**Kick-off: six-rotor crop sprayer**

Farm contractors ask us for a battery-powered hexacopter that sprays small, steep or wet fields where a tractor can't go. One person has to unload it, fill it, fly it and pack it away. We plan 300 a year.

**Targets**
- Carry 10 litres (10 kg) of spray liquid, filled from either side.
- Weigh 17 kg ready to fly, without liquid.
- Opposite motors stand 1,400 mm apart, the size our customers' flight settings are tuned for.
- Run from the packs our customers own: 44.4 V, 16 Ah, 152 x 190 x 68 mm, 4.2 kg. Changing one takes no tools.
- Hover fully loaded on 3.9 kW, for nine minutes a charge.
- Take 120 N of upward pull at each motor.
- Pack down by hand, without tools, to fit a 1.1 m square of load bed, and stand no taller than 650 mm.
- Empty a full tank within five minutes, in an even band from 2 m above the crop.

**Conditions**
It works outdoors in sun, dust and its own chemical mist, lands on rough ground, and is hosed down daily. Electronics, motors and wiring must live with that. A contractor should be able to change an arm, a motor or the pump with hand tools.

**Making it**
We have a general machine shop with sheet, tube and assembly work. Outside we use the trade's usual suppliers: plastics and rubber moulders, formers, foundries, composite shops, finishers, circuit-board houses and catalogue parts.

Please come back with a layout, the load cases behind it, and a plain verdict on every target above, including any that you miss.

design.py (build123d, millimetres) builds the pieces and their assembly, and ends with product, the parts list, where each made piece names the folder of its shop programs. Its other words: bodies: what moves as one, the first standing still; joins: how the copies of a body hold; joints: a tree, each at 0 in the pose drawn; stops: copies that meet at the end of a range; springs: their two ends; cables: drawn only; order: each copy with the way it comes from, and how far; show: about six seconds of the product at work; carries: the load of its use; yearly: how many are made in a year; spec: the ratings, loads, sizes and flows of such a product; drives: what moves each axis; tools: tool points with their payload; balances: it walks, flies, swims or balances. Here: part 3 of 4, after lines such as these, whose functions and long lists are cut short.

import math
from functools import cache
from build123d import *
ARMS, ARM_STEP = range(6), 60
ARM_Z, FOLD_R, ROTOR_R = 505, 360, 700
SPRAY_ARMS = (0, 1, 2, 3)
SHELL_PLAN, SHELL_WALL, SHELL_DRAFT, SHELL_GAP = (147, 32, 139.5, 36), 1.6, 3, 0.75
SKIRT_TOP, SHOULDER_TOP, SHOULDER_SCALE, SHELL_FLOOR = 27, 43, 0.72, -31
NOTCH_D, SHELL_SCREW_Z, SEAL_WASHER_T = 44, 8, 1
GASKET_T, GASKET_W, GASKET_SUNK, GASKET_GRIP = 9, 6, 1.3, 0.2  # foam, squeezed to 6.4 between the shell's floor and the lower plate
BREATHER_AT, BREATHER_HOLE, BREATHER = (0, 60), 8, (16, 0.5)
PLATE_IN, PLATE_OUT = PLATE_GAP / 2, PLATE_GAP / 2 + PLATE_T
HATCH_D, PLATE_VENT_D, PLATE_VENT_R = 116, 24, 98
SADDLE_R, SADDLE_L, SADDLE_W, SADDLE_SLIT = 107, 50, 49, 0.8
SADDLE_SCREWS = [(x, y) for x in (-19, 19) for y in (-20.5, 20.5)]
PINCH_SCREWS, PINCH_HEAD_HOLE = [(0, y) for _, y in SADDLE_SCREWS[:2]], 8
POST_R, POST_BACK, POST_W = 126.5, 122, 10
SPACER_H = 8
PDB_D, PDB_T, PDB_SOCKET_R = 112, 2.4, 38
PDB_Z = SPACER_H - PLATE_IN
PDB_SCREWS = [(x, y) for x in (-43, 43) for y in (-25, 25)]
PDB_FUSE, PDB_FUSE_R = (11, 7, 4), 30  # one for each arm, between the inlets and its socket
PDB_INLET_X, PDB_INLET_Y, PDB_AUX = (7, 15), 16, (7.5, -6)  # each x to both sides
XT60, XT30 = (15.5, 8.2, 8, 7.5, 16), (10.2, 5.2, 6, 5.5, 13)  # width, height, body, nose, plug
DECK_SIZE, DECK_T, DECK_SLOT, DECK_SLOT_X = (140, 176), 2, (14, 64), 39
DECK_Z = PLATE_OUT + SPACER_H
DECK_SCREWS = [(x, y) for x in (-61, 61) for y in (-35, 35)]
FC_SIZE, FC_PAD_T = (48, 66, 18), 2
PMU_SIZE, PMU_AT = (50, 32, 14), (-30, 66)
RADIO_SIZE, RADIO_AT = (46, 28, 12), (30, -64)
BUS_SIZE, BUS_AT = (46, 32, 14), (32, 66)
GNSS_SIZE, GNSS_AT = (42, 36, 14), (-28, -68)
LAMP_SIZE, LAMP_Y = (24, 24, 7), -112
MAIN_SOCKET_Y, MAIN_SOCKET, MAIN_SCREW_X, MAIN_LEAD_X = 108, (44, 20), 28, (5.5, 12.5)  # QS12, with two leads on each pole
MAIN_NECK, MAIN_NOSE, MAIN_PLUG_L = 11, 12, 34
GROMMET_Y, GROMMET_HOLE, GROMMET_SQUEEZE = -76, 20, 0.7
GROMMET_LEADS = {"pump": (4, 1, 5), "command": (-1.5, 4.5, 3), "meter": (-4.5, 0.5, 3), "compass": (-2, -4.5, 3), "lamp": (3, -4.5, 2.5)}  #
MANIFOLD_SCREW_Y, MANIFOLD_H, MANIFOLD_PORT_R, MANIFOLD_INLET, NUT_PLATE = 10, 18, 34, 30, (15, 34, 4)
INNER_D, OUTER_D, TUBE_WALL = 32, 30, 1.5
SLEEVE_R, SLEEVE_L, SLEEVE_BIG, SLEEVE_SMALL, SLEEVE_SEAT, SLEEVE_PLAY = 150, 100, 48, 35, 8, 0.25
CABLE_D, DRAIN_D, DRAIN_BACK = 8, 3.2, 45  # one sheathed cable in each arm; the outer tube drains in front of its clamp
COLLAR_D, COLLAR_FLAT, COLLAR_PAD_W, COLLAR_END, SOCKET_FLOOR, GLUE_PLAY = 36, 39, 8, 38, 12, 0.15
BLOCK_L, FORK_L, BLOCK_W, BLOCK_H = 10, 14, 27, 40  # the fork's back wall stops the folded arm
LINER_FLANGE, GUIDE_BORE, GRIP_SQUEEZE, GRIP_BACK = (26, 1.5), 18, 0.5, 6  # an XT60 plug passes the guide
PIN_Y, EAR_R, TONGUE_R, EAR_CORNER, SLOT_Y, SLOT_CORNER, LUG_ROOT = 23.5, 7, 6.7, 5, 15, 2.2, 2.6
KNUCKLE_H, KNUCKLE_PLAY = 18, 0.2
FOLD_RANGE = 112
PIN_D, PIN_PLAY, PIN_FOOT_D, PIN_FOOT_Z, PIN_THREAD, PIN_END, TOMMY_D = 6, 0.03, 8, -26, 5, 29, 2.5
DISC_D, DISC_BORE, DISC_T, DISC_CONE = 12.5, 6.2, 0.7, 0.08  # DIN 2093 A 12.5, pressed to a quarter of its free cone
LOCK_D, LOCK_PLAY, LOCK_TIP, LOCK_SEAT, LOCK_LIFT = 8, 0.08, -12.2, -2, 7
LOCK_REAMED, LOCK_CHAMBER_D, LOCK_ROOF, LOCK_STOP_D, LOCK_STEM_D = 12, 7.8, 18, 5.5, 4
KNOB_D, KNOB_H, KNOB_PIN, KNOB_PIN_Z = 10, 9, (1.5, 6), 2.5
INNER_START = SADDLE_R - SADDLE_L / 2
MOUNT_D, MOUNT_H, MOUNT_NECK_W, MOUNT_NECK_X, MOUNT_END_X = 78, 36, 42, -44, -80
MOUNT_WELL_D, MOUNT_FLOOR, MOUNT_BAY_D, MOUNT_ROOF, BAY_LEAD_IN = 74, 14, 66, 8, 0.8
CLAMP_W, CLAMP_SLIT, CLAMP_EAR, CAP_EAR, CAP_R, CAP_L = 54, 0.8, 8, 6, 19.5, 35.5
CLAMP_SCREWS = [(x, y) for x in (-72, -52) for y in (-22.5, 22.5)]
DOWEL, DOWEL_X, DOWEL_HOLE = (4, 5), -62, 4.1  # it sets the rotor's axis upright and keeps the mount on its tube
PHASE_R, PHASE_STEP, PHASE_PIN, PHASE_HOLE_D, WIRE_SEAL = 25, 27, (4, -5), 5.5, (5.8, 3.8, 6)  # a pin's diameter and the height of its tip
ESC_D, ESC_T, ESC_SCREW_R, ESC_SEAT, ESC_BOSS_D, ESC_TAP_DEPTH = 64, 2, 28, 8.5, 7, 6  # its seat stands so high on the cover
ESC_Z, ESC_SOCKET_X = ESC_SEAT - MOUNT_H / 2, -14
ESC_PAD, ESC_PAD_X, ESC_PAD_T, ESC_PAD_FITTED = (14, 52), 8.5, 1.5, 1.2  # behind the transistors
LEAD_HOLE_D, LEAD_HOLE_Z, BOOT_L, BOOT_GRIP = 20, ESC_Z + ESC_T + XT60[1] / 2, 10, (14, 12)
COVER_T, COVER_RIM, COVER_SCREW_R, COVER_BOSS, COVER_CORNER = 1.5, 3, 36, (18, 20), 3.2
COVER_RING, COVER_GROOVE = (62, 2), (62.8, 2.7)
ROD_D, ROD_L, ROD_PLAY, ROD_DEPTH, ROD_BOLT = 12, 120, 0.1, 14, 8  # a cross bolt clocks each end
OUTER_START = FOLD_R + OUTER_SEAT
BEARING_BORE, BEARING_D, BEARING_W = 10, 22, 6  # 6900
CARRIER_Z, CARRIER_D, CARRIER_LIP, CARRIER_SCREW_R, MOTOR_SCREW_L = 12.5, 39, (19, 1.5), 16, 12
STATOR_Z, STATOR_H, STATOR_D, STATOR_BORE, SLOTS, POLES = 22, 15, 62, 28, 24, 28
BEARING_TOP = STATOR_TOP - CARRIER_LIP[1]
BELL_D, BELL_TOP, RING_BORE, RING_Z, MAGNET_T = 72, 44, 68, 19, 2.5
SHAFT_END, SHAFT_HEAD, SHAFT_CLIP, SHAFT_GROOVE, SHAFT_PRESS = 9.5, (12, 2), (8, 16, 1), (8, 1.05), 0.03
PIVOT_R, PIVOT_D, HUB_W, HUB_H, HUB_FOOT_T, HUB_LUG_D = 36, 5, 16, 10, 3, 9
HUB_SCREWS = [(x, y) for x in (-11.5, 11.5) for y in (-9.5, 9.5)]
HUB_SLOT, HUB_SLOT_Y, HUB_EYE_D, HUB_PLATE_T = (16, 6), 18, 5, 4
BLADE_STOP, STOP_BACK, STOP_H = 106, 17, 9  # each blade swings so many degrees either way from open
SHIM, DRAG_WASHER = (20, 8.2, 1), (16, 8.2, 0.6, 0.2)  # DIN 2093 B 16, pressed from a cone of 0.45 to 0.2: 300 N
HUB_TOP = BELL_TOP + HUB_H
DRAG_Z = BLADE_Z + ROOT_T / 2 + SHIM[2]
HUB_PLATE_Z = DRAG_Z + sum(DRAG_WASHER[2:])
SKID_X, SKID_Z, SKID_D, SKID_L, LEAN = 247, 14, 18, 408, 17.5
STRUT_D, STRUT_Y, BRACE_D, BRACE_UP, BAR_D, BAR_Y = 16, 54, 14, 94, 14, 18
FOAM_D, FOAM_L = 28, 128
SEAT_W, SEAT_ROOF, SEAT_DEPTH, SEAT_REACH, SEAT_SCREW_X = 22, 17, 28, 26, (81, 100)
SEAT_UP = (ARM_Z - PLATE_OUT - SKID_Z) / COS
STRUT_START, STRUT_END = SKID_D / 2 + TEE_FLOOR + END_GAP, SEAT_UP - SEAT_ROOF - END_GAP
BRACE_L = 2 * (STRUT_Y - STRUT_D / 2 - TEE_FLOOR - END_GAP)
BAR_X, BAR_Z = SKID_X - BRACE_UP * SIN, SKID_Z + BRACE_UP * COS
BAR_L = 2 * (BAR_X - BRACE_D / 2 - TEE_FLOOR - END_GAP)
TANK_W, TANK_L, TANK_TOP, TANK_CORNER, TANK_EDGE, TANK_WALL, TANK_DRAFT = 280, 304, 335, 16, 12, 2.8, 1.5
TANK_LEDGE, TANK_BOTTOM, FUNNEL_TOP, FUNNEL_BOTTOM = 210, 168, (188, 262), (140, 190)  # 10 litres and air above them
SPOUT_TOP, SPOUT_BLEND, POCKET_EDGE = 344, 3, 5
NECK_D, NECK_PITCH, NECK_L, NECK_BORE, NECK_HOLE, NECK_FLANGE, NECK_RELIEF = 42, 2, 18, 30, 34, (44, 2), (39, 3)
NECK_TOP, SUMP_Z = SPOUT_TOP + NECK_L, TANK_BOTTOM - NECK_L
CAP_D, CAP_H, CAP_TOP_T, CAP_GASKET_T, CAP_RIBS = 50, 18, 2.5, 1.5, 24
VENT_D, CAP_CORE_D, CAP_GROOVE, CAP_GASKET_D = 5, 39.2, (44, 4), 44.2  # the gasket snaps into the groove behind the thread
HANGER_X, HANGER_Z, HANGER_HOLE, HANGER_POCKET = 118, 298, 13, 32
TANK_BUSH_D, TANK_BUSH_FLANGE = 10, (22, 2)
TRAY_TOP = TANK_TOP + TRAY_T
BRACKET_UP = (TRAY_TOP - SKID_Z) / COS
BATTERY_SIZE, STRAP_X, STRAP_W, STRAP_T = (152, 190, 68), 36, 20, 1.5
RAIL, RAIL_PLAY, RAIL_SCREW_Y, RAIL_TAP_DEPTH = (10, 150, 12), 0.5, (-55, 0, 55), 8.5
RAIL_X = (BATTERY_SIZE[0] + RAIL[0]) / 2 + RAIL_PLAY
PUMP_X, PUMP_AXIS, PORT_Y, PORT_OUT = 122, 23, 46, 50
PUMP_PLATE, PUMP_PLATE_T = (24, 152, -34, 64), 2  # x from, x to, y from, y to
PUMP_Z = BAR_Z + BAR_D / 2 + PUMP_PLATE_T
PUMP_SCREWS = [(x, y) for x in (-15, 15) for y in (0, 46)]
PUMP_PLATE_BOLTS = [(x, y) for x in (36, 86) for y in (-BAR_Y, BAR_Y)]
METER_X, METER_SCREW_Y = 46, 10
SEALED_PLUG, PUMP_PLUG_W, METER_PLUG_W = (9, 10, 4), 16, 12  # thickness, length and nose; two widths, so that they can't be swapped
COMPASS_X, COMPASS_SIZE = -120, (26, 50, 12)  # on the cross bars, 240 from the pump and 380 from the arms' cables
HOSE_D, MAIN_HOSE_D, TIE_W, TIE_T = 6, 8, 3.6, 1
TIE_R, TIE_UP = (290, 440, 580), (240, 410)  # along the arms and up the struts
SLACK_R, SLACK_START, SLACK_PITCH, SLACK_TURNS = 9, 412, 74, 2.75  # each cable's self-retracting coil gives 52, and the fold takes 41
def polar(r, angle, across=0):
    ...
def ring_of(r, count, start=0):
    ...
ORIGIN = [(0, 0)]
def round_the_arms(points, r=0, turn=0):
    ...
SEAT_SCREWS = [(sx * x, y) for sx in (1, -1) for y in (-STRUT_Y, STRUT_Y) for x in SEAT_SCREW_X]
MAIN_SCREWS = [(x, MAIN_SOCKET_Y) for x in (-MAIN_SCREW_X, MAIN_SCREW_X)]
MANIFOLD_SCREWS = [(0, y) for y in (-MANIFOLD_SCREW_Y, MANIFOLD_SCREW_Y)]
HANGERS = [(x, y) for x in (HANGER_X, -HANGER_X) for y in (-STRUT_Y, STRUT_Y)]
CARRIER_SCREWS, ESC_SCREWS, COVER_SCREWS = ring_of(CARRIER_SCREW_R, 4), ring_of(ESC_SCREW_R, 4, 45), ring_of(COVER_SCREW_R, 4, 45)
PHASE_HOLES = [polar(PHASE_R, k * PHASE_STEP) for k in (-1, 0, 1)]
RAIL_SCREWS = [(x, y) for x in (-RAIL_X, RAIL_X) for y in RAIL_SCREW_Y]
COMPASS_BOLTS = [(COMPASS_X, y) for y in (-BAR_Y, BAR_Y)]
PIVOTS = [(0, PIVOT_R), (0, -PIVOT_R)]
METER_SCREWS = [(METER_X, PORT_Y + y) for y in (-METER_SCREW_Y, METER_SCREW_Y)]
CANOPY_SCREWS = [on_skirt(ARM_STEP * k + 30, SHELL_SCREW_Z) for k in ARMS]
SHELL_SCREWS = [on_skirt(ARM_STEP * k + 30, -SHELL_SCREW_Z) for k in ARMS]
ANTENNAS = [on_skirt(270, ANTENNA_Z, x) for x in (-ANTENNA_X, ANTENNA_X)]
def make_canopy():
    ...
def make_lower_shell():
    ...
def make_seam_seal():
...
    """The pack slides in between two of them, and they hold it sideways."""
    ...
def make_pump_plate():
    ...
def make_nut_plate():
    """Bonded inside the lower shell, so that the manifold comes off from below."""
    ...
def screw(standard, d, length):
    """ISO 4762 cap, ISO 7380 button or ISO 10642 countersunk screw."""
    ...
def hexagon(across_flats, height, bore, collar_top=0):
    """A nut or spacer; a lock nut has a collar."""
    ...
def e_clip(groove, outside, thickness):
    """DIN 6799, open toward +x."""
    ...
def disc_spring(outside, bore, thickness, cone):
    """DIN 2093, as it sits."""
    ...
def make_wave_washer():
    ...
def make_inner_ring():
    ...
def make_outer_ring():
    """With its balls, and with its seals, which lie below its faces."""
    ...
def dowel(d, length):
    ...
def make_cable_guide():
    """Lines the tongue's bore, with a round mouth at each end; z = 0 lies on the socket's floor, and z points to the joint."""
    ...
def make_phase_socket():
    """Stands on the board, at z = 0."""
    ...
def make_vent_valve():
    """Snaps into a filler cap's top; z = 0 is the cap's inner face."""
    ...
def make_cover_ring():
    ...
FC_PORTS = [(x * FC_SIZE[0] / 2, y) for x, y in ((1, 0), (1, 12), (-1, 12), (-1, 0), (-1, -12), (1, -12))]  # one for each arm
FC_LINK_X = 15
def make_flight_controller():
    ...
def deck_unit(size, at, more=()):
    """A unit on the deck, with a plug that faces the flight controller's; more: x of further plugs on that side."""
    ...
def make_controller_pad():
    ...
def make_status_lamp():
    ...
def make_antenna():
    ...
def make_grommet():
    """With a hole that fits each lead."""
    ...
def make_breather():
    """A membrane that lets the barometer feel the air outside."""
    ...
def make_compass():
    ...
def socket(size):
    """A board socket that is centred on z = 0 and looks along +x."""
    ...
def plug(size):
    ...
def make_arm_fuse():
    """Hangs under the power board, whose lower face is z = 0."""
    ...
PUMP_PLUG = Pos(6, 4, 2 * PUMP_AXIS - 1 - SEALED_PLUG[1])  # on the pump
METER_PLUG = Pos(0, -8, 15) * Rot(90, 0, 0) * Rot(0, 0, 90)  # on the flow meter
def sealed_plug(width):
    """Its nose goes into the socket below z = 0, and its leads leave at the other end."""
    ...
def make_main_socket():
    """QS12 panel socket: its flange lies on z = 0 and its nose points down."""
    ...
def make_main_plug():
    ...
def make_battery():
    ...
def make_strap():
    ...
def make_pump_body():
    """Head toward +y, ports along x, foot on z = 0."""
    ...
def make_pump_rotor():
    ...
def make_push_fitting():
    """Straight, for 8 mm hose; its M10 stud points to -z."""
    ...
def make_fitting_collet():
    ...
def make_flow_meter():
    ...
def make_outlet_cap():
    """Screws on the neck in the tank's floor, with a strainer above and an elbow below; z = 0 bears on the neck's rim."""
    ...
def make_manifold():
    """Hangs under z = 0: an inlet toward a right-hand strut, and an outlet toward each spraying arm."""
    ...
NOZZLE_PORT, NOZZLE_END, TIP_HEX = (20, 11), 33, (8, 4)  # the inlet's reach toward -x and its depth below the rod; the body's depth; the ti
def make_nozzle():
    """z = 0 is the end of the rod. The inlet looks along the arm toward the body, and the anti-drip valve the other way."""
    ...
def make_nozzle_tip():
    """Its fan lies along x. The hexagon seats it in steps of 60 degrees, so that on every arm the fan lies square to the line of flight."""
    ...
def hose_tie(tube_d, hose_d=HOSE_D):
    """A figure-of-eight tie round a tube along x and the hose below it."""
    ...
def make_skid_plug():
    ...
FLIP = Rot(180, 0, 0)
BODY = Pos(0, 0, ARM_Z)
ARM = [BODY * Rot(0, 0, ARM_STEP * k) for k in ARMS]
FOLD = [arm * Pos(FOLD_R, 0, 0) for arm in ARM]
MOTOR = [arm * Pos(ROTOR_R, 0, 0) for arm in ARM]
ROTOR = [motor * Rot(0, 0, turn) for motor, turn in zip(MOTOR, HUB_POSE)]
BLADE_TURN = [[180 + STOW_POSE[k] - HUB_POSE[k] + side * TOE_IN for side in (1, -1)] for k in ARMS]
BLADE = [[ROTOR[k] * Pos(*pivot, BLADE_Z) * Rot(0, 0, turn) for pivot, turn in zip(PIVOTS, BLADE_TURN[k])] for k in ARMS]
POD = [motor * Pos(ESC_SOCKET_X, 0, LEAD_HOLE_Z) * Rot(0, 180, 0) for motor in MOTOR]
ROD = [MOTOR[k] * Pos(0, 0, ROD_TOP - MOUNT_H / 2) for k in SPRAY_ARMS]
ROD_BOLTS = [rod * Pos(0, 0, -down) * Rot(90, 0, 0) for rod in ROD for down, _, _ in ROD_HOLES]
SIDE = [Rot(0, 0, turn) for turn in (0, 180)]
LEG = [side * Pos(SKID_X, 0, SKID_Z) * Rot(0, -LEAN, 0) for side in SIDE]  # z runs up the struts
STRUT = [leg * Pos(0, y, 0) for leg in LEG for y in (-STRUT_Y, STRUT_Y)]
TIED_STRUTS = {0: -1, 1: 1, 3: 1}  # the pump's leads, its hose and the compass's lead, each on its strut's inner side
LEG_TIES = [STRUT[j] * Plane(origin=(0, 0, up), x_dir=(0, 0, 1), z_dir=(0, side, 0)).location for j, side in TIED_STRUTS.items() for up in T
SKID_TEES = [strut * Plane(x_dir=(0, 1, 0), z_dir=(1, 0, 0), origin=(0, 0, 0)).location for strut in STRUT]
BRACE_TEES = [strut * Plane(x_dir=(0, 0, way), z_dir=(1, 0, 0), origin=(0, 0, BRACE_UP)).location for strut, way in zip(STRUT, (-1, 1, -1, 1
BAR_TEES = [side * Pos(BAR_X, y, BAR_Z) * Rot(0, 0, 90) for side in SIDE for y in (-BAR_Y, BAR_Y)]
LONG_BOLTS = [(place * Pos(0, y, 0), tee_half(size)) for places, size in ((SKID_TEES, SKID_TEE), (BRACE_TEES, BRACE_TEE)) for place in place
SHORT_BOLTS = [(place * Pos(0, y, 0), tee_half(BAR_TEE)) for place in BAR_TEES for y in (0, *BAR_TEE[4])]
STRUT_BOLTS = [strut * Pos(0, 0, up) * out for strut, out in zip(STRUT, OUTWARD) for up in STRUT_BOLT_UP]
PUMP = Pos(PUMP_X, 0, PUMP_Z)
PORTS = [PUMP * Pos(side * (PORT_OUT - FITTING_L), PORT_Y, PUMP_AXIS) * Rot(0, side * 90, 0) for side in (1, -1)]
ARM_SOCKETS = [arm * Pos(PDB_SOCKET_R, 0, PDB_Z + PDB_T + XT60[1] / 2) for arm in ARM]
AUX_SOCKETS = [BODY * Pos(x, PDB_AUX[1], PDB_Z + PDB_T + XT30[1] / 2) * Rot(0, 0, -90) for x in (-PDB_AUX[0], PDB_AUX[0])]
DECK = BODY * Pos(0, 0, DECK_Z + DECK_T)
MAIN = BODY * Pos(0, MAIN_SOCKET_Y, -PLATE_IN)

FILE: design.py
FLOOR = BODY * Pos(0, 0, SHELL_FLOOR + SHELL_WALL)
LEG_GASKETS = [FLOOR * side * Pos(0, 0, GASKET_T / 2 - GASKET_SUNK) * turn * Pos(0, 0, -GASKET_T / 2) for side in SIDE for turn in (Location(), FLIP)]
OUTLET = Pos(0, 0, SUMP_Z) * Rot(0, 0, 90)
GASKET_FITTED, ON_WASHER = 0.85 * CAP_GASKET_T, Pos(0, 0, 0.85 * SEAL_WASHER_T)


def at(frames, points, z=0, turn=Location()):
    return [frame * Pos(*p, z) * turn for frame in frames for p in points]


def copies(piece, places):
    return [place * piece for place in places]


if __name__ == "__main__":
    cap_m3x10, button_m3x6, button_m3x8, sunk_m3x10 = screw("ISO4762", 3, 10), screw("ISO7380", 3, 6), screw("ISO7380", 3, 8), screw("ISO10642", 3, 10)
    cap_m3x20, cap_m3x25, cap_m3x30 = screw("ISO4762", 3, 20), screw("ISO4762", 3, 25), screw("ISO4762", 3, 30)
    nut_m3, spacer = hexagon(5.5, 2.4, 3, 4), hexagon(5.5, SPACER_H, 3)
    bearings = at(MOTOR, [(0, 0)], CARRIER_Z), at(MOTOR, [(0, 0)], BEARING_TOP - BEARING_W)
    bearings = [place for pair in zip(*bearings) for place in pair]
    assembly = Compound(children=[
        BODY * Pos(0, 0, -PLATE_OUT) * make_lower_plate(),  # Lower plate-1
        BODY * Pos(0, 0, PLATE_IN) * make_upper_plate(),  # Upper plate-1
        BODY * make_canopy(),  # Canopy-1
        BODY * make_lower_shell(),  # Lower shell-1
        *copies(make_seam_seal(), ARM),  # Seam seal
        *copies(make_leg_gasket(), LEG_GASKETS),  # Leg gasket
        FLOOR * Pos(0, MAIN_SOCKET_Y, -GASKET_SUNK) * make_socket_gasket(),  # Socket gasket-1
        FLOOR * Pos(*BREATHER_AT) * make_breather(),  # Breather-1
        *copies(make_root_saddle(), at(ARM, [(SADDLE_R, 0)], 0, FLIP)),  # Root saddle
        *copies(make_root_cap(), at(ARM, [(SADDLE_R, 0)])),  # Root cap
        *copies(make_shell_post(), at(ARM, ORIGIN, 0, Rot(0, 0, 30))),  # Shell post
        *copies(cap_m3x10, at([BODY], round_the_arms(SADDLE_SCREWS, SADDLE_R), -PLATE_OUT, FLIP)),  # Saddle screw
        *copies(screw("ISO4762", 4, 30), at([BODY], round_the_arms(PINCH_SCREWS, SADDLE_R), PLATE_IN)),  # Pinch screw
        *copies(cap_m3x10, at([BODY], round_the_arms(SADDLE_SCREWS, SADDLE_R), PLATE_OUT)),  # Root screw
        *copies(cap_m3x10, at(ARM, [(SADDLE_R, 0)], PLATE_OUT)),  # Limit screw
        *copies(sunk_m3x10, at([BODY], ring_of(POST_R, 6, 30), -PLATE_OUT, FLIP)),  # Lower post screw
        *copies(cap_m3x10, at([BODY], ring_of(POST_R, 6, 30), PLATE_OUT)),  # Upper post screw
        *copies(button_m3x8, [BODY * place * ON_WASHER for place in CANOPY_SCREWS]),  # Canopy screw
        *copies(button_m3x8, [BODY * place * ON_WASHER for place in SHELL_SCREWS]),  # Shell screw
        *copies(ring_piece(7, 3.1, SEAL_WASHER_T), [BODY * place for place in CANOPY_SCREWS + SHELL_SCREWS]),  # Shell washer
        BODY * Pos(0, 0, PDB_Z) * make_power_board(),  # Power board-1
        *copies(spacer, at([BODY], PDB_SCREWS, -PLATE_IN) + at([BODY], DECK_SCREWS, PLATE_OUT)),  # Spacer
        *copies(button_m3x6, at([BODY], PDB_SCREWS, -PLATE_OUT, FLIP) + at([BODY], DECK_SCREWS, PLATE_IN, FLIP)),  # Spacer screw
        *copies(button_m3x6, at([BODY], PDB_SCREWS, PDB_Z + PDB_T) + at([DECK], DECK_SCREWS)),  # Board screw
        *copies(make_arm_fuse(), at(ARM, [(PDB_FUSE_R, 0)], PDB_Z)),  # Arm fuse
        *copies(socket(XT60), ARM_SOCKETS),  # Arm socket
        *copies(plug(XT60), ARM_SOCKETS),  # Arm plug
        *copies(socket(XT30), AUX_SOCKETS),  # Small socket
        *copies(plug(XT30), AUX_SOCKETS),  # Small plug
        MAIN * make_main_socket(),  # Main socket-1
        MAIN * make_main_plug(),  # Main plug-1
        *copies(screw("ISO10642", 3, 8), at([BODY], MAIN_SCREWS, -PLATE_OUT, FLIP)),  # Socket screw
        BODY * Pos(0, 0, DECK_Z) * make_deck(),  # Deck-1
        DECK * make_controller_pad(),  # Controller pad-1
        DECK * Pos(0, 0, FC_PAD_T) * make_flight_controller(),  # Flight controller-1
        DECK * Pos(*PMU_AT) * deck_unit(PMU_SIZE, PMU_AT, [-DECK_SLOT_X]),  # Power module-1
        DECK * Pos(*RADIO_AT) * deck_unit(RADIO_SIZE, RADIO_AT),  # Radio receiver-1
        DECK * Pos(*BUS_AT) * deck_unit(BUS_SIZE, BUS_AT, [DECK_SLOT_X - 4, DECK_SLOT_X + 4]),  # Bus hub-1
        DECK * Pos(*GNSS_AT) * deck_unit(GNSS_SIZE, GNSS_AT),  # Satellite receiver-1
        BODY * Pos(0, LAMP_Y, SHELL_FLOOR) * make_status_lamp(),  # Status lamp-1
        BODY * Pos(0, GROMMET_Y, SHELL_FLOOR) * make_grommet(),  # Grommet-1
        *copies(make_antenna(), [BODY * place * ON_WASHER for place in ANTENNAS]),  # Antenna
        *copies(ring_piece(10, 6.1, SEAL_WASHER_T), [BODY * place for place in ANTENNAS]),  # Antenna washer
        *copies(hexagon(10, 3, 6), [BODY * place * Pos(0, 0, -SHELL_WALL) * FLIP for place in ANTENNAS]),  # Antenna nut
        *copies(make_inner_tube(), at(ARM, [(INNER_START, 0)])),  # Inner tube
        *copies(make_arm_seal(), at(ARM, [(SLEEVE_R, 0)], 0, Rot(0, 90, 0))),  # Arm seal
        *copies(make_root_sleeve(), at(ARM, [(SLEEVE_R, 0)], 0, Rot(0, 90, 0))),  # Root sleeve
        *copies(make_hinge_fork(), FOLD),  # Hinge fork
        *copies(make_hinge_tongue(), FOLD),  # Hinge tongue
        *copies(make_fold_grommet(), at(FOLD, [(-SOCKET_FLOOR, 0)], 0, Rot(0, 90, 0))),  # Fold grommet
        *copies(make_cable_guide(), at(FOLD, [(SOCKET_FLOOR, 0)], 0, Rot(0, -90, 0))),  # Cable guide
        *copies(make_hinge_pin(), at(FOLD, [(0, PIN_Y)])),  # Hinge pin
        *copies(disc_spring(DISC_D, DISC_BORE, DISC_T, DISC_CONE), at(FOLD, [(0, PIN_Y)], BLOCK_H / 2)),  # Disc spring
        *copies(hexagon(8, 4.7, PIN_THREAD, 6.2), at(FOLD, [(0, PIN_Y)], BLOCK_H / 2 + DISC_T + DISC_CONE)),  # Hinge nut
        *copies(make_hinge_bush(), [fold * Pos(0, PIN_Y, 0) * turn * Pos(0, 0, KNUCKLE_H / 2) for fold in FOLD for turn in (Location(), FLIP)]),  # Hinge bush
        *copies(make_lock_pin(), at(FOLD, [(0, -PIN_Y)])),  # Lock pin
        *copies(make_lock_spring(), at(FOLD, [(0, -PIN_Y)], LOCK_SEAT)),  # Lock spring
        *copies(make_lock_knob(), at(FOLD, [(0, -PIN_Y)], BLOCK_H / 2)),  # Lock knob
        *copies(dowel(*KNOB_PIN), at(FOLD, [(0, KNOB_PIN[1] / 2 - PIN_Y)], BLOCK_H / 2 + KNOB_PIN_Z, Rot(90, 0, 0))),  # Knob pin
        *copies(screw("ISO4762", 3, 6), [fold * place for fold in FOLD for place in TONGUE_SCREWS]),  # Collar bolt
        *copies(screw("ISO4762", 3, 5), [fold * place for fold in FOLD for place in FORK_SCREWS]),  # Fork screw
        *copies(make_outer_tube(), at(ARM, [(OUTER_START, 0)])),  # Outer tube
        *copies(make_motor_mount(), MOTOR),  # Motor mount
        *copies(dowel(*DOWEL), at(MOTOR, [(DOWEL_X, 0)], -MOUNT_H / 2)),  # Mount dowel
        *copies(make_cable_grommet(), at(MOTOR, [(MOUNT_NECK_X, 0)], LEAD_HOLE_Z, Plane.YZ.location)),  # Cable grommet
        *copies(make_clamp_cap(), at(MOTOR, [(MOUNT_END_X, 0)])),  # Clamp cap
        *copies(screw("ISO4762", 3, 12), at(MOTOR, CLAMP_SCREWS, CAP_EAR)),  # Clamp screw
        *copies(make_thermal_pad(), at(MOTOR, [(ESC_PAD_X, 0)], COVER_TOP - MOUNT_H / 2)),  # Thermal pad
        *copies(make_controller_board(), at(MOTOR, ORIGIN, ESC_Z)),  # Motor controller
        *copies(make_phase_socket(), at(MOTOR, PHASE_HOLES, ESC_Z + ESC_T)),  # Phase socket
        *copies(socket(XT60), POD),  # Pod socket
        *copies(plug(XT60), POD),  # Pod plug
        *copies(button_m3x6, at(MOTOR, ESC_SCREWS, ESC_Z + ESC_T)),  # Controller screw
        *copies(ring_piece(*WIRE_SEAL), at(MOTOR, PHASE_HOLES, MOUNT_ROOF)),  # Wire seal
        *copies(make_mount_cover(), at(MOTOR, ORIGIN, -MOUNT_H / 2)),  # Mount cover
        *copies(make_cover_ring(), at(MOTOR, ORIGIN, COVER_GROOVE_Z + COVER_GROOVE[1] / 2 - MOUNT_H / 2)),  # Cover ring
        *copies(button_m3x8, at(MOTOR, COVER_SCREWS, -MOUNT_H / 2 - COVER_T, FLIP)),  # Cover screw
        *copies(make_stator_carrier(), MOTOR),  # Stator carrier
        *copies(screw("ISO7380", 3, MOTOR_SCREW_L), at(MOTOR, CARRIER_SCREWS, MOUNT_ROOF, FLIP)),  # Motor screw
        *copies(make_stator_core(), MOTOR),  # Stator core
        *copies(make_winding(), MOTOR),  # Stator winding
        *copies(make_outer_ring(), bearings),  # Bearing outer ring
        *copies(make_inner_ring(), bearings),  # Bearing inner ring
        *copies(make_bearing_spacer(), at(MOTOR, ORIGIN, CARRIER_Z + BEARING_W)),  # Bearing spacer
        *copies(make_wave_washer(), at(ROTOR, ORIGIN, BEARING_TOP)),  # Wave washer
        *copies(make_motor_shaft(), ROTOR),  # Motor shaft
        *copies(e_clip(*SHAFT_CLIP), at(ROTOR, ORIGIN, SHAFT_CLIP_Z)),  # Shaft clip
        *copies(make_bell(), ROTOR),  # Bell
        *copies(make_rotor_ring(), ROTOR),  # Rotor ring
        *copies(make_magnet_set(), ROTOR),  # Magnet set
        *copies(make_hub(), at(ROTOR, ORIGIN, BELL_TOP)),  # Hub
        *copies(screw("ISO4762", 3, 8), at(ROTOR, HUB_SCREWS, BELL_TOP + HUB_FOOT_T)),  # Hub screw
        *copies(make_hub_plate(), at(ROTOR, ORIGIN, HUB_PLATE_Z)),  # Hub plate
        *copies(make_pivot_sleeve(), at(ROTOR, PIVOTS, HUB_TOP)),  # Pivot sleeve
        *copies(disc_spring(*DRAG_WASHER), at(ROTOR, PIVOTS, DRAG_Z)),  # Drag washer
        *copies(ring_piece(*SHIM), [rotor * Pos(*p, z) for rotor in ROTOR for z in (HUB_TOP, DRAG_Z - SHIM[2]) for p in PIVOTS]),  # Blade washer
        *copies(screw("ISO7380", 5, 25), at(ROTOR, PIVOTS, HUB_PLATE_Z + HUB_PLATE_T)),  # Pivot screw
        *copies(make_blade_cw(), sum(BLADE[0::2], [])),  # Clockwise blade

        *copies(make_blade_ccw(), sum(BLADE[1::2], [])),  # Anticlockwise blade
        *copies(make_blade_bush(), sum(BLADE, [])),  # Blade bush
        *copies(make_nozzle_rod(), at(ROD, ORIGIN, 0, Rot(0, 90, 0))),  # Nozzle rod
        *copies(make_nozzle(), at(ROD, ORIGIN, -ROD_L)),  # Nozzle
        *copies(make_nozzle_tip(), [rod * Pos(0, 0, -ROD_L - NOZZLE_END) * Rot(0, 0, -ARM_STEP * k) for rod, k in zip(ROD, SPRAY_ARMS)]),  # Nozzle tip
        *copies(cap_m3x25, at(ROD_BOLTS, ORIGIN, COVER_BOSS[0] / 2)),  # Rod bolt
        *copies(nut_m3, at(ROD_BOLTS, ORIGIN, -COVER_BOSS[0] / 2, FLIP)),  # Rod nut
        *copies(hose_tie(INNER_D), at([ARM[k] for k in SPRAY_ARMS], [(TIE_R[0], 0)])),  # Inner hose tie
        *copies(hose_tie(OUTER_D), at([ARM[k] for k in SPRAY_ARMS], [(r, 0) for r in TIE_R[1:]])),  # Outer hose tie
        *copies(make_strut(), at(STRUT, ORIGIN, STRUT_START, Rot(0, -90, 0))),  # Strut
        *copies(hose_tie(STRUT_D, MAIN_HOSE_D), LEG_TIES),  # Leg tie
        *copies(make_leg_seat(), at(STRUT, ORIGIN, SEAT_UP)),  # Leg seat
        *copies(screw("ISO4762", 4, 10), at([BODY], SEAT_SCREWS, -PLATE_IN)),  # Seat screw
        *copies(make_tank_bracket(), at(STRUT, ORIGIN, BRACKET_UP)),  # Tank bracket
        *copies(screw("ISO4762", 4, 30), at(STRUT_BOLTS, ORIGIN, SEAT_W / 2)),  # Strut bolt
        *copies(hexagon(7, 3.2, 4, 5), at(STRUT_BOLTS, ORIGIN, -SEAT_W / 2, FLIP)),  # Strut nut
        *copies(make_skid(), at(LEG, [(0, -SKID_L / 2)], 0, Rot(0, 0, 90) * Rot(90, 0, 0))),  # Skid
        *copies(make_skid_sleeve(), [leg * Rot(turn, 0, 0) * Pos(0, 0, SKID_L / 2 - FOAM_L) for leg in LEG for turn in (90, -90)]),  # Skid sleeve
        *copies(make_skid_plug(), [leg * Rot(turn, 0, 0) * Pos(0, 0, SKID_L / 2) for leg in LEG for turn in (90, -90)]),  # Skid plug
        *copies(make_brace(), at(SIDE, [(BAR_X, -BRACE_L / 2)], BAR_Z, Rot(0, 0, 90))),  # Brace
        *copies(make_cross_bar(), [Pos(-BAR_L / 2, y, BAR_Z) for y in (-BAR_Y, BAR_Y)]),  # Cross bar
        *copies(make_skid_tee(), SKID_TEES),  # Skid tee
        *copies(make_brace_tee(), BRACE_TEES),  # Brace tee
        *copies(make_bar_tee(), BAR_TEES),  # Bar tee
        *copies(cap_m3x30, [place * Pos(0, 0, half) for place, half in LONG_BOLTS]),  # Leg bolt
        *copies(nut_m3, [place * FLIP * Pos(0, 0, half) for place, half in LONG_BOLTS]),  # Leg nut
        *copies(cap_m3x30, [place * Pos(0, 0, half) for place, half in SHORT_BOLTS]),  # Bar bolt
        *copies(nut_m3, [place * FLIP * Pos(0, 0, half) for place, half in SHORT_BOLTS]),  # Bar nut
        Location() * make_tank(),  # Tank-1
        *copies(make_tank_neck(), at([Location()], NECKS, SPOUT_TOP) + [Pos(0, 0, TANK_BOTTOM) * FLIP]),  # Tank neck
        *copies(make_cap_gasket(), at([Location()], NECKS, NECK_TOP + GASKET_FITTED - CAP_GASKET_T)),  # Cap gasket
        *copies(make_filler_cap(), at([Location()], NECKS, NECK_TOP + GASKET_FITTED)),  # Filler cap
        *copies(make_vent_valve(), at([Location()], NECKS, NECK_TOP + GASKET_FITTED)),  # Vent valve
        OUTLET * make_outlet_cap(),  # Outlet cap-1
        *copies(make_tank_bush(), at([Location()], HANGERS, HANGER_Z)),  # Tank bush
        *copies(screw("ISO4762", 5, 50), at([Location()], HANGERS, HANGER_Z - TANK_BUSH_FLANGE[1], FLIP)),  # Tank bolt
        Pos(0, 0, TANK_TOP) * make_battery_plate(),  # Battery plate-1
        *copies(make_battery_rail(), [Pos(x, 0, TRAY_TOP + RAIL[2] / 2) for x in (-RAIL_X, RAIL_X)]),  # Battery rail
        *copies(sunk_m3x10, at([Location()], RAIL_SCREWS, TANK_TOP, FLIP)),  # Rail screw
        Pos(0, 0, TRAY_TOP) * make_battery(),  # Battery-1
        *copies(make_strap(), [Pos(x, 0, TRAY_TOP) for x in (-STRAP_X, STRAP_X)]),  # Battery strap
        Pos(0, 0, PUMP_Z - PUMP_PLATE_T) * make_pump_plate(),  # Pump plate-1
        *copies(cap_m3x25, at([Location()], PUMP_PLATE_BOLTS, BAR_Z - BAR_D / 2, FLIP)),  # Plate bolt
        *copies(nut_m3, at([Location()], PUMP_PLATE_BOLTS, PUMP_Z)),  # Plate nut
        PUMP * make_pump_body(),  # Pump body-1
        PUMP * make_pump_rotor(),  # Pump rotor-1
        PUMP * PUMP_PLUG * sealed_plug(PUMP_PLUG_W),  # Pump plug-1
        *copies(screw("ISO7380", 4, 10), at([PUMP], PUMP_SCREWS, -PUMP_PLATE_T, FLIP)),  # Pump screw
        *copies(make_push_fitting(), PORTS),  # Push fitting
        *copies(make_fitting_collet(), PORTS),  # Fitting collet
        Pos(METER_X, PORT_Y, PUMP_Z) * make_flow_meter(),  # Flow meter-1
        Pos(METER_X, PORT_Y, PUMP_Z) * METER_PLUG * sealed_plug(METER_PLUG_W),  # Meter plug-1
        *copies(button_m3x8, at([Location()], METER_SCREWS, PUMP_Z - PUMP_PLATE_T, FLIP)),  # Meter screw
        Pos(COMPASS_X, 0, BAR_Z + BAR_D / 2) * make_compass(),  # Compass-1
        *copies(cap_m3x20, at([Location()], COMPASS_BOLTS, BAR_Z - BAR_D / 2, FLIP)),  # Compass bolt
        BODY * Pos(0, 0, SHELL_FLOOR) * make_manifold(),  # Manifold-1
        FLOOR * Pos(0, 0, NUT_PLATE[2] / 2) * make_nut_plate(),  # Nut plate-1
        *copies(cap_m3x25, at([BODY], MANIFOLD_SCREWS, SHELL_FLOOR - MANIFOLD_H, FLIP)),  # Manifold screw
    ])


# ---------------------------------------------------------------- product

def spot(frame, *point):
    return [round(v, 3) for v in (frame * Pos(*point)).position]


def way(frame, *vector):
    return [round(v, 5) for v in ((frame * Pos(*vector)).position - frame.position).normalized()]


def named(piece, k=0, count=1):
    """The copies of a piece that belong to arm, side or leg k, which has count of them."""
    return [f"{piece}-{k * count + i + 1}" for i in range(count)]


def one(piece, k=0):
    return f"{piece}-{k + 1}"


def all_six(joint, value):
    return {f"{joint} {k + 1}": value for k in ARMS}


def blades(k):
    return named("Anticlockwise blade" if k % 2 else "Clockwise blade", k // 2, 2)


def thread(male, d, pitch, start, end):
    return {"male": male, "d": d, "pitch": pitch, "from": list(start), "to": list(end)}


def tapped(points, d, pitch, z0, z1):
    return [thread(False, d, pitch, (*p, z0), (*p, z1)) for p in points]


def made(name, material, finish, **more):
    return {name: {"folder": name.lower().replace(" ", "_"), "material": material, "finish": finish, **more}}


def bought(name, what, finish=None, material=None, grams=None, **more):
    return {name: {"bought": what, **{k: v for k, v in (("finish", finish), ("material", material), ("grams", grams)) if v}, **more}}


ALU, PROFILE, STEEL = "aluminium 6061-T6", "aluminium 6063-T6", "stainless steel 303"
LAMINATE = "phenolic laminate"
NYLON = "PA6-GF30"
BLACK, BLADE_GREY, WHITE, BRIGHT = "#222224 anodised", "#38383b plastic", "#f4f4f2 plastic", "stainless steel"
PLASTIC, RUBBER, TANK_WHITE, PAINT = "#222224 plastic", "black rubber", "#ecece8 plastic", "#1e1e20 paint"
PUMP_NAME, STATOR_NAME = "brushless motor 48 V 60 W with driver, sealed socket and diaphragm pump head, 5 L/min", "wound stator 6215, 24 slots, 170 rpm/V, 48 V 2000 W"
FITTING_NAME = "push-in fitting M10x1 for 8 mm hose"
NOZZLE_NAME = "flat spray nozzle 110-015 with indexed tip, anti-drip valve, socket for a 12 mm lance and inlet for 6 mm hose"
YELLOW = "#e8b416 plastic"

PIECES = [
    made("Lower plate", LAMINATE, PLASTIC), made("Upper plate", LAMINATE, PLASTIC), made("Deck", LAMINATE, PLASTIC), made("Battery plate", LAMINATE, PLASTIC),
    made("Canopy", "ASA", WHITE), made("Lower shell", "ASA", WHITE),
    made("Root saddle", PROFILE, BLACK), made("Root cap", PROFILE, BLACK), made("Clamp cap", PROFILE, BLACK), made("Shell post", ALU, BLACK),
    made("Power board", "FR4", "green plastic"), made("Motor controller", "FR4", "green plastic"),
    made("Inner tube", "carbon fibre", PLASTIC), made("Outer tube", "carbon fibre", PLASTIC),  # with an outer skin of glass
    made("Root sleeve", NYLON, "#2a2a2c plastic"), made("Arm seal", "rubber EPDM", RUBBER), made("Fold grommet", "rubber EPDM", RUBBER),
    made("Leg gasket", "foam", "#2c2c30 foam"), made("Socket gasket", "foam", "#2c2c30 foam"),  # closed-cell EPDM
    made("Hinge fork", ALU, BLACK), made("Hinge tongue", ALU, BLACK), made("Hinge bush", "phosphor bronze", "bronze"),
    made("Hinge pin", STEEL, BRIGHT, threads=[thread(True, PIN_THREAD, 0.8, (0, 0, PIN_END), (0, 0, PIN_SHANK_Z + PIN_RELIEF[1]))]),
    made("Lock pin", STEEL, BRIGHT), made("Lock knob", STEEL, BRIGHT), made("Lock spring", "stainless steel 304", BRIGHT),
    made("Motor mount", ALU, BLACK), made("Cable grommet", "rubber EPDM", RUBBER), made("Thermal pad", "silicone", "#7f9fc4 rubber"),
    made("Mount cover", ALU, BLACK), made("Nozzle rod", ALU, BLACK), made("Blade bush", "phosphor bronze", "bronze"), made("Battery rail", "acetal (POM)", PLASTIC),
    made("Stator carrier", ALU, BLACK), made("Bearing spacer", ALU, "aluminium"), made("Motor shaft", STEEL, BRIGHT), made("Bell", ALU, BLACK), made("Rotor ring", "mild steel S235", PAINT),
    made("Hub", ALU, BLACK), made("Hub plate", ALU, BLACK), made("Pivot sleeve", STEEL, BRIGHT), made("Clockwise blade", NYLON, BLADE_GREY), made("Anticlockwise blade", NYLON, BLADE_GREY),
    made("Strut", ALU, BLACK), made("Skid", ALU, BLACK), made("Brace", ALU, BLACK), made("Cross bar", ALU, BLACK), made("Skid sleeve", "foam", "#2c2c30 foam"),
    made("Skid tee", NYLON, PLASTIC), made("Brace tee", NYLON, PLASTIC), made("Bar tee", NYLON, PLASTIC), made("Leg seat", ALU, BLACK), made("Tank bracket", ALU, BLACK),
    made("Tank", "HDPE", TANK_WHITE), made("Tank neck", "HDPE", TANK_WHITE, threads=[thread(True, NECK_D, NECK_PITCH, (0, 0, NECK_L), (0, 0, THREAD_START))]),
    made("Filler cap", "PP", WHITE, threads=tapped(ORIGIN, NECK_D, NECK_PITCH, CAP_RIM, -CAP_GROOVE[1])), made("Cap gasket", "rubber EPDM", RUBBER),
    made("Tank bush", ALU, BLACK), made("Pump plate", "aluminium 5052-H32", BLACK), made("Nut plate", ALU, BLACK),
    *[bought(name, size, BRIGHT) for size, names in {
        "ISO4762 M3x5": ["Fork screw"], "ISO4762 M3x6": ["Collar bolt"], "ISO4762 M3x8": ["Hub screw"], "ISO4762 M3x10": ["Saddle screw", "Root screw", "Limit screw", "Upper post screw"],
        "ISO4762 M3x12": ["Clamp screw"], "ISO4762 M3x20": ["Compass bolt"], "ISO4762 M3x25": ["Plate bolt", "Manifold screw", "Rod bolt"], "ISO4762 M3x30": ["Leg bolt", "Bar bolt"],
        "ISO4762 M4x10": ["Seat screw"], "ISO4762 M4x30": ["Strut bolt", "Pinch screw"], "ISO4762 M5x50": ["Tank bolt"], "ISO7380 M3x6": ["Spacer screw", "Board screw", "Controller screw"],
        "ISO7380 M3x8": ["Canopy screw", "Shell screw", "Cover screw", "Meter screw"], "ISO7380 M4x10": ["Pump screw"], "ISO10642 M3x8": ["Socket screw"], "ISO10642 M3x10": ["Lower post screw", "Rail screw"],
        "ISO10511 M3": ["Leg nut", "Bar nut", "Plate nut", "Rod nut"], "ISO10511 M4": ["Strut nut"], "ISO7040 M5": ["Hinge nut"], "ISO4035 M6x0.75": ["Antenna nut"], "ISO2338 4x5": ["Mount dowel"],
        "DIN6799 8": ["Shaft clip"], "BEARING 6900": ["Bearing outer ring", "Bearing inner ring"]}.items() for name in names],
    bought("Pivot screw", "ISO7380 M5x25", "blackened steel"), bought("Cover ring", "ORING 62x2"), bought("Knob pin", "spring pin ISO 8752 1.5 x 6", BRIGHT, "stainless steel 304", 0.06),
    bought("Motor screw", "sealing screw M3 x 12, button head with an O-ring under it", BRIGHT, "stainless steel 304", 0.8, threads=[thread(True, 3, 0.5, (0, 0, 0), (0, 0, -MOTOR_SCREW_L))]),
    bought("Disc spring", "disc spring washer DIN 2093 A 12.5 x 6.2 x 0.7", BRIGHT, "stainless steel 304", 0.5),
    bought("Drag washer", "disc spring washer DIN 2093 B 16 x 8.2 x 0.6", BRIGHT, "stainless steel 304", 0.7),
    bought("Blade washer", "PTFE-faced steel thrust washer 8 x 20 x 1", "blackened steel", "stainless steel 304", 1.8),
    bought("Wave washer", "wave spring washer 10 x 13.5 x 0.2, free height 1.15, for bearing preload", BRIGHT, "stainless spring steel 301", 0.1, flexible=True),
    bought("Wire seal", "single-wire seal for a 5.5 mm hole", "#7f9fc4 rubber", "silicone", 0.1), bought("Cable guide", "nylon cable bush 22 x 18, flange 29.5 x 1", PLASTIC, "PA6", 2),
    bought("Seam seal", "EPDM Z-profile seal for 1.6 mm rims, cut to length", "#f4f4f2 rubber", "rubber EPDM", 1.5), bought("Breather", "self-adhesive vent membrane on a polyester carrier, 16 mm", WHITE, "PET", 0.1),
    bought("Vent valve", "two-way vent and relief valve, 10 mbar, for a 5 mm hole", "#f4f4f2 rubber", "silicone", 0.2),
    bought("Spacer", "hexagon spacer M3 x 8, tapped through", "#b02020 paint", ALU, 0.5, threads=tapped(ORIGIN, 3, 0.5, 0, SPACER_H)),
    bought("Stator core", STATOR_NAME, "#3f6a4a paint", "electrical steel M270-35A", 150), bought("Stator winding", STATOR_NAME, "copper", "copper", 80),
    bought("Magnet set", "set of 28 rotor magnets N45SH in their spacing cage", "nickel steel", "sintered steel", 48),
    bought("Arm socket", "XT60PW-F board socket 60 A", YELLOW, "PA6", 4), bought("Arm plug", "XT60 plug 60 A", YELLOW, "PA6", 4),
    bought("Pod socket", "XT60IPW-M board socket 60 A with signal pin", YELLOW, "PA6", 4), bought("Pod plug", "XT60I plug 60 A with signal pin", YELLOW, "PA6", 4),
    bought("Phase socket", "4 mm bullet socket 70 A with solder tail", "brass", "brass C360", 1.3),
    bought("Arm fuse", "surface-mount fuse 60 A 75 V DC", WHITE, "FR4", 1),
    bought("Pump plug", "sealed 4-way plug 3 A", PLASTIC, "PA6", 3), bought("Meter plug", "sealed 3-way plug 3 A", PLASTIC, "PA6", 2),
    bought("Small socket", "XT30PW-F board socket 30 A", YELLOW, "PA6", 1.5), bought("Small plug", "XT30 plug 30 A", YELLOW, "PA6", 1.5),
    bought("Main socket", "QS12 panel socket 300 A", PLASTIC, "PA6", 48, threads=tapped([(x, 0) for x, _ in MAIN_SCREWS], 3, 0.5, 0, 5)),
    bought("Main plug", "QS12-S anti-spark plug 300 A", PLASTIC, "PA6", 42),
    bought("Flight controller", "flight controller 5 V 5 W with gyroscopes, accelerometers and barometer", "#303034 paint", ALU, 87),
    bought("Controller pad", "double-sided foam pad 44 x 62 x 2", "grey foam", "foam", 1),
    bought("Power module", "power module 11 to 60 V in, 5 V 3 A out, with fuse and voltage sensing", "#303034 paint", ALU, 41),
    bought("Radio receiver", "radio receiver and telemetry 2.4 GHz 5 V 1 W", "#3a3a48 plastic", "ABS", 18),
    bought("Bus hub", "CAN hub 5 V 1 W with pump, meter, compass and lamp ports", PLASTIC, "ABS", 30), bought("Satellite receiver", "satellite receiver 5 V 0.5 W", PLASTIC, "ABS", 40),
    bought("Compass", "potted CAN compass 5 V 0.2 W", PLASTIC, "ABS", 20, threads=tapped([(0, y) for _, y in COMPASS_BOLTS], 3, 0.5, 0, 8)),
    bought("Status lamp", "status LED module 5 V 0.5 W", "#d8e4d8 plastic", "PC", 12), bought("Grommet", "five-hole sealing grommet for a 20 mm hole", RUBBER, "rubber EPDM", 2.5),
    bought("Antenna", "stub antenna 2.4 GHz with panel thread", PLASTIC, "ABS", 5, threads=[thread(True, 6, 0.75, (0, 0, 0), (0, 0, -8))]),
    bought("Shell washer", "EPDM sealing washer M3, 7 x 1", RUBBER, "rubber EPDM", 0.04), bought("Antenna washer", "EPDM sealing washer M6, 10 x 1", RUBBER, "rubber EPDM", 0.06),
    bought("Battery", "lithium polymer battery 12S 44.4 V 16 Ah with protection board and thermistor", "#2b2f38 plastic", "PVC", 4200),
    bought("Battery strap", "hook-and-loop battery strap 20 mm", "black fabric", "fabric", 14, flexible=True),
    bought("Pump body", PUMP_NAME, PLASTIC, NYLON, 270, threads=[*tapped(PUMP_SCREWS, 4, 0.7, 0, 10),
                                                                 *[thread(False, 10, 1, (side * 28, PORT_Y, PUMP_AXIS), (side * 20, PORT_Y, PUMP_AXIS)) for side in (1, -1)]]),
    bought("Pump rotor", PUMP_NAME, PAINT, "mild steel S235", 70),
    bought("Push fitting", FITTING_NAME, PLASTIC, "acetal (POM)", 8, threads=[thread(True, 10, 1, (0, 0, 0), (0, 0, -7))]), bought("Fitting collet", FITTING_NAME, "#1c5fd0 plastic", "acetal (POM)", 1.5),
    bought("Flow meter", "turbine flow meter 5 V, 0.3 to 6 L/min, with sealed socket", PLASTIC, "acetal (POM)", 35, threads=tapped([(0, -METER_SCREW_Y), (0, METER_SCREW_Y)], 3, 0.5, 0, 8)),
    bought("Outlet cap", "tank outlet cap with strainer, seal and elbow for 8 mm hose", PLASTIC, "PP", 18, threads=tapped(ORIGIN, NECK_D, NECK_PITCH, 0, 12)),
    bought("Manifold", "push-in distributor, 8 mm in, four 6 mm out", PLASTIC, "acetal (POM)", 30),
    bought("Nozzle", NOZZLE_NAME, PLASTIC, "acetal (POM)", 17), bought("Nozzle tip", NOZZLE_NAME, "#2f9a4a plastic", "acetal (POM)", 1),
    bought("Inner hose tie", "double-loop cable tie 3.6 mm", PLASTIC, "PA6", 0.6, flexible=True), bought("Outer hose tie", "double-loop cable tie 3.6 mm, short", PLASTIC, "PA6", 0.6, flexible=True),
    bought("Leg tie", "double-loop cable tie 3.6 mm for a 16 mm tube", PLASTIC, "PA6", 0.5, flexible=True), bought("Skid plug", "rubber tube plug for 18 x 1.5 tube", RUBBER, "rubber EPDM", 1.8),
]

UP, DOWN = [0, 0, 1], [0, 0, -1]
WORLD = Location()
# The plugs that are joined by "press" hold by their sprung contacts
BODIES, JOINS, JOINTS, STOPS, SPRINGS, DRIVES = {"frame": ["Lower plate-1"]}, [], [], [], [], []
OPEN = {}  # how far each blade turns from stowed to open

for k in ARMS:
    n = k + 1
    arm, rotor, lock = f"arm {n}", f"rotor {n}", f"lock {n}"
    BODIES[arm] = [*[one(piece, k) for piece in ("Hinge tongue", "Cable guide", "Outer tube", "Motor mount", "Mount dowel", "Cable grommet", "Clamp cap", "Thermal pad", "Motor controller", "Pod socket",
                                                 "Pod plug", "Mount cover", "Cover ring", "Stator carrier", "Stator core", "Stator winding", "Bearing spacer")],
                   *named("Hinge bush", k, 2), *named("Bearing outer ring", k, 2), *named("Wire seal", k, 3), *named("Phase socket", k, 3),
                   *[copy for piece in ("Collar bolt", "Clamp screw", "Controller screw", "Cover screw", "Motor screw") for copy in named(piece, k, 4)]]
    BODIES[lock] = [one("Lock pin", k), one("Lock knob", k), one("Knob pin", k)]
    BODIES[rotor] = [*[one(piece, k) for piece in ("Bell", "Motor shaft", "Wave washer", "Shaft clip", "Rotor ring", "Magnet set", "Hub", "Hub plate")], *named("Hub screw", k, 4), *named("Blade washer", k, 4),
                     *[copy for piece in ("Bearing inner ring", "Pivot sleeve", "Drag washer", "Pivot screw") for copy in named(piece, k, 2)]]
    JOINS += [[one(a, k), one(b, k), how] for a, b, how in (
        ("Inner tube", "Root saddle", "clamp"), ("Inner tube", "Root cap", "clamp"), ("Root sleeve", "Inner tube", "glue"), ("Hinge fork", "Inner tube", "glue"),
        ("Hinge tongue", "Outer tube", "glue"), ("Outer tube", "Motor mount", "clamp"), ("Outer tube", "Clamp cap", "clamp"), ("Stator core", "Stator carrier", "glue"),
        ("Motor shaft", "Bell", "press"), ("Rotor ring", "Bell", "glue"), ("Magnet set", "Rotor ring", "glue"), ("Arm plug", "Arm socket", "press"), ("Pod plug", "Pod socket", "press"),
        ("Pod socket", "Motor controller", "solder"), ("Cable grommet", "Motor mount", "press"), ("Fold grommet", "Hinge fork", "press"), ("Cable guide", "Hinge tongue", "press"),
        ("Mount dowel", "Motor mount", "press"), ("Knob pin", "Lock pin", "press"), ("Knob pin", "Lock knob", "press"))]
    JOINS += [[copy, one(seat, k), how] for piece, count, seat, how in (("Hinge bush", 2, "Hinge tongue", "press"), ("Bearing outer ring", 2, "Stator carrier", "press"),
                                                                        ("Wire seal", 3, "Motor mount", "press"), ("Phase socket", 3, "Motor controller", "solder")) for copy in named(piece, k, count)]
    JOINS += [[one("Arm fuse", k), "Power board-1", "solder"], [one("Arm socket", k), "Power board-1", "solder"], [one("Seam seal", k), "Lower shell-1", "glue"], [one("Thermal pad", k), one("Mount cover", k), "glue"]]  # seal and pad are self-adhesive
    following = (k + 1) % len(ARMS) + 1  # the arms fold together: past 100 degrees the next one must be out of the way
    JOINTS += [{"name": lock, "type": "slide", "on": "frame", "moves": lock, "at": spot(FOLD[k], 0, -PIN_Y, 0), "axis": UP, "range": [0, LOCK_LIFT]},
               {"name": f"fold {n}", "type": "hinge", "on": "frame", "moves": arm, "at": spot(FOLD[k], 0, PIN_Y, 0), "axis": UP, "range": [0, FOLD_RANGE],
                "after": {lock: LOCK_LIFT, f"lock {following}": LOCK_LIFT, f"fold {following}": 90}, "holds_by": [named("Hinge bush", k, 2)[0], one("Hinge fork", k)]},
               {"name": rotor, "type": "hinge", "on": arm, "moves": rotor, "at": spot(MOTOR[k], 0, 0, STATOR_Z), "axis": UP if k % 2 else DOWN}]
    STOPS += [{"joint": lock, "at": 0, "between": [one("Lock knob", k), one("Hinge fork", k)]}, {"joint": lock, "at": LOCK_LIFT, "between": [one("Lock pin", k), one("Hinge fork", k)]},
              *[{"joint": f"fold {n}", "at": end, "between": [one("Hinge tongue", k), one("Hinge fork", k)]} for end in (0, FOLD_RANGE)]]
    SPRINGS.append({"copy": one("Lock spring", k), "from": [lock, spot(FOLD[k], 0, -PIN_Y, LOCK_SEAT)], "to": ["frame", spot(FOLD[k], 0, -PIN_Y, LOCK_ROOF)]})
    DRIVES.append({"joint": rotor, "by": [one("Stator core", k), one("Magnet set", k)], "rated": 1.6, "peak": 2.9, "speed": 36000, "brake": False})
    OPEN |= {f"blade {n}{letter}": 90 + side * (turn - 180) for letter, side, turn in zip("ab", (1, -1), BLADE_TURN[k])}
    for i, side in enumerate((1, -1)):
        blade, twin, bush = f"blade {n}{'ab'[i]}", f"blade {n}{'ba'[i]}", named("Blade bush", k, 2)[i]
        ends = [OPEN[blade] - BLADE_STOP, OPEN[blade] + BLADE_STOP]
        BODIES[blade] = [blades(k)[i], bush]
        JOINS.append([blades(k)[i], bush, "overmould"])
        JOINTS.append({"name": blade, "type": "hinge", "on": rotor, "moves": blade, "at": spot(BLADE[k][i], 0, 0, 0), "axis": [0, 0, -side], "range": ends, "after": {twin: OPEN[twin]},
                       "holds_by": [named("Blade washer", k, 4)[2 + i], blades(k)[i]]})
        STOPS += [{"joint": blade, "at": end, "between": [blades(k)[i], one("Hub", k)]} for end in ends]

for i, k in enumerate(SPRAY_ARMS):
    BODIES[f"arm {k + 1}"] += [one("Nozzle rod", i), one("Nozzle", i), one("Nozzle tip", i), *[copy for piece in ("Rod bolt", "Rod nut", "Outer hose tie") for copy in named(piece, i, 2)]]
    JOINS += [[one("Inner hose tie", i), one("Inner tube", k), "tie"], *[[tie, one("Outer tube", k), "tie"] for tie in named("Outer hose tie", i, 2)]]

BODIES["pump"] = ["Pump rotor-1"]
JOINTS.append({"name": "pump", "type": "hinge", "on": "frame", "moves": "pump", "at": spot(PUMP, 0, -30, PUMP_AXIS), "axis": [0, 1, 0]})
DRIVES.append({"joint": "pump", "by": ["Pump body-1", "Pump rotor-1"], "rated": 0.15, "peak": 0.3, "speed": 18000, "brake": False})
JOINS += [[neck, "Tank-1", "weld"] for neck in named("Tank neck", 0, 3)]  # spin-welded
# the cased units and the lamp stick on double-sided foam tape, and peel off to be changed
JOINS += [[unit, "Deck-1", "glue"] for unit in ("Controller pad-1", "Power module-1", "Radio receiver-1", "Bus hub-1", "Satellite receiver-1")]
JOINS += [["Flight controller-1", "Controller pad-1", "glue"], ["Status lamp-1", "Lower shell-1", "glue"]]
JOINS += [["Pump plug-1", "Pump body-1", "press"], ["Meter plug-1", "Flow meter-1", "press"]]
JOINS += [["Main plug-1", "Main socket-1", "press"], ["Grommet-1", "Lower shell-1", "press"], *[[copy, "Lower shell-1", "glue"] for copy in ("Nut plate-1", "Breather-1", "Socket gasket-1", *named("Leg gasket", 0, 4))]]
JOINS += [[tie, one("Strut", j), "tie"] for i, j in enumerate(TIED_STRUTS) for tie in named("Leg tie", i, 2)]
for i in range(2):
    JOINS += [[one("Small socket", i), "Power board-1", "solder"], [one("Small plug", i), one("Small socket", i), "press"], *[[one(piece, i), one("Filler cap", i), "snap"] for piece in ("Vent valve", "Cap gasket")]]
    JOINS += [[one("Battery strap", i), held, "tie"] for held in ("Battery plate-1", "Battery-1")]  # drawn tight and closed by hook and loop
    JOINS += [[copy, one("Skid", i), how] for piece, how in (("Skid sleeve", "glue"), ("Skid plug", "press")) for copy in named(piece, i, 2)]


def cable(d, finish, *runs):
    """runs: (body, frame, point and direction, point and direction, ...)"""
    return {"d": d, "finish": finish, "through": [[body, spot(frame, *p[:3]), way(frame, *p[3:])] for body, frame, *points in runs for p in points]}


def coiled():
    """The slack that an arm's cable gives up when the arm folds. The coil is heat-set, and draws it back."""
    rise, angles = SLACK_PITCH / (2 * math.pi), range(0, round(360 * SLACK_TURNS) + 1, 90)
    return [(SLACK_START + SLACK_PITCH * a / 360, *polar(SLACK_R, a), rise, *polar(SLACK_R, a + 90)) for a in angles]


def along_the_strut(side, dx=0, dy=0):
    """Upward through both ties of a strut, and clear of the tank bracket's nut between them."""
    y = side * (STRUT_Y - (STRUT_D + MAIN_HOSE_D) / 2 - TIE_T) + dy
    return [(dx, y - side * clear, up, 0, 0, 1) for up, clear in ((TIE_UP[0], 0), (STRUT_BOLT_UP[0], 12), (TIE_UP[1], 0))]


# Rails
#   44.4 V (50.4 V full), 95 A in loaded hover, 270 A for seconds: battery, QS12-S plug of 300 A (pulling it stops everything), two 8 AWG leads a pole, power board (8 layers of 3 oz, varnished).
#     The pack's own board guards against a short. A fuse under the power board guards each arm's cable, and each controller limits its own current.
#   44.4 V, 16 A in hover, 45 A peak to each arm: 60 A fuse, XT60, sheathed 12 AWG pair through tubes and fold, XT60I, motor controller (8 layers of 2 and 3 oz, varnished).
#     28.5 A at rated torque and 52 A at peak in the phases: bridge, three 4 mm sockets, the stator's pins. A shunt and a thermistor limit current and temperature.
#   44.4 V, 1.5 A: 3 A fuse, XT30, two-core lead, sealed plug, pump with its own driver.      44.4 V, 0.3 A: 1 A fuse, XT30, power module.
#   5 V, 3 A: power module, flight controller, and from it radio receiver, satellite receiver and bus hub.
# Signals
#   Each motor controller takes its throttle pulses from the flight controller by a lead that enters the arm's sheath at its plug, and senses the rotor through the phases.
#   The bus hub commands the pump, counts the flow meter, reads the compass and lights the status lamp. Two coaxial leads reach the antennas.
#   There are no brakes, encoders or stop button: the radio disarms the motors.
RED, GREY, HOSE = "red rubber", "#c8c8c8 rubber", "clear"
SMALL_PLUG_Z, PDB_TOP = PDB_Z + PDB_T + XT30[1] / 2, PDB_Z + PDB_T
UNIT_Z, PORT_Z, PLUG_END = DECK_Z + DECK_T + 6, PUMP_Z + PUMP_AXIS, XT60[2] + XT60[4]
SMALL_PLUG_Y, LINK_Y, GAP_Y = PDB_AUX[1] - XT30[2] - XT30[4], FC_SIZE[1] / 2 + 3, BUS_AT[1] - BUS_SIZE[1] / 2 - 3
CABLES = []
for k in ARMS:
    arm, (x, y) = f"arm {k + 1}", FC_PORTS[k]
    out = math.copysign(1, x)
    CABLES.append(cable(CABLE_D, RUBBER, ("frame", ARM_SOCKETS[k], (PLUG_END, 0, 0, 1, 0, 0)), ("frame", FOLD[k], (-COLLAR_END, 0, 0, 1, 0, 0), (-GRIP_BACK, 0, 0, 1, 0, 0)),
                        (arm, FOLD[k], (SOCKET_FLOOR, 0, 0, 1, 0, 0)), (arm, ARM[k], *coiled()),
                        (arm, MOTOR[k], (MOUNT_NECK_X - BOOT_GRIP[1], 0, LEAD_HOLE_Z, 1, 0, 0)), (arm, POD[k], (PLUG_END, 0, 0, -1, 0, 0))))
    CABLES.append(cable(2.5, GREY, ("frame", BODY, (x + 3 * out, y, UNIT_Z + FC_PAD_T, out, 0, 0), (out * DECK_SLOT_X, y, DECK_Z - 2, 0, 0, -1)),
                        ("frame", ARM_SOCKETS[k], (PLUG_END - 3, 0, XT60[1] / 2, 0.5, 0, -1))))
for i, k in enumerate(SPRAY_ARMS):
    inner, outer = -(INNER_D + HOSE_D) / 2 - TIE_T, -(OUTER_D + HOSE_D) / 2 - TIE_T
    CABLES.append(cable(HOSE_D, HOSE, ("frame", ARM[k], (MANIFOLD_PORT_R, 0, SHELL_FLOOR - 11, 1, 0, 0), (140, 0, SHELL_FLOOR - 9, 1, 0, 0.1), (TIE_R[0] - 6, 0, inner, 1, 0, 0),
                                       (TIE_R[0] + 6, 0, inner, 1, 0, 0), (FOLD_R - 10, 4, -48, 1, 0, -0.1)),
                        (f"arm {k + 1}", ARM[k], (TIE_R[1] - 6, 0, outer, 1, 0, 0), (TIE_R[2] + 6, 0, outer, 1, 0, 0)),
                        (f"arm {k + 1}", ROD[i], (-NOZZLE_PORT[0], 0, -ROD_L - NOZZLE_PORT[1], 1, 0, 0))))
for side, colour in ((1, RED), (-1, RUBBER)):
    for pole, inlet in zip(MAIN_LEAD_X, PDB_INLET_X):
        x = side * pole
        CABLES += [cable(6.5, colour, ("frame", WORLD, (x, BATTERY_SIZE[1] / 2, TRAY_TOP + 24, 0, 1, 0), (x, 120, TRAY_TOP + 49, 0, 0, 1)), ("frame", MAIN, (x, 0, -MAIN_NECK - MAIN_PLUG_L, 0, 0, 1))),
                   cable(6.5, colour, ("frame", MAIN, (x, 0, 8, 0, 0, 1), (x, -23, 31, 0, -1, 0)),
                         ("frame", BODY, (side * inlet, PDB_INLET_Y + 22, 11, 0, -1, 0), (side * inlet, PDB_INLET_Y, PDB_TOP, 0, 0, -1)))]
    CABLES += [cable(3, RUBBER, ("frame", BODY, (side * FC_LINK_X, end * LINK_Y, UNIT_Z + FC_PAD_T, 0, end, 0), (side * FC_LINK_X, end * GAP_Y, UNIT_Z, 0, end, 0))) for end in (1, -1)]
    CABLES.append(cable(2, RUBBER, ("frame", BODY, (18 + 5 * side, RADIO_AT[1] - RADIO_SIZE[1] / 2, UNIT_Z, 0, -1, 0), (4 * side + 2, -PLATE_VENT_R, PLATE_OUT, 0, 0, -1)),
                        ("frame", BODY * ANTENNAS[side > 0] * ON_WASHER, (0, 0, -8, 0, 0, 1))))


def through_the_grommet(lead):
    x, y, _ = GROMMET_LEADS[lead]
    return [(x, GROMMET_Y + y, z, 0, 0, -1) for z in (-PLATE_OUT, SHELL_FLOOR - 4)]
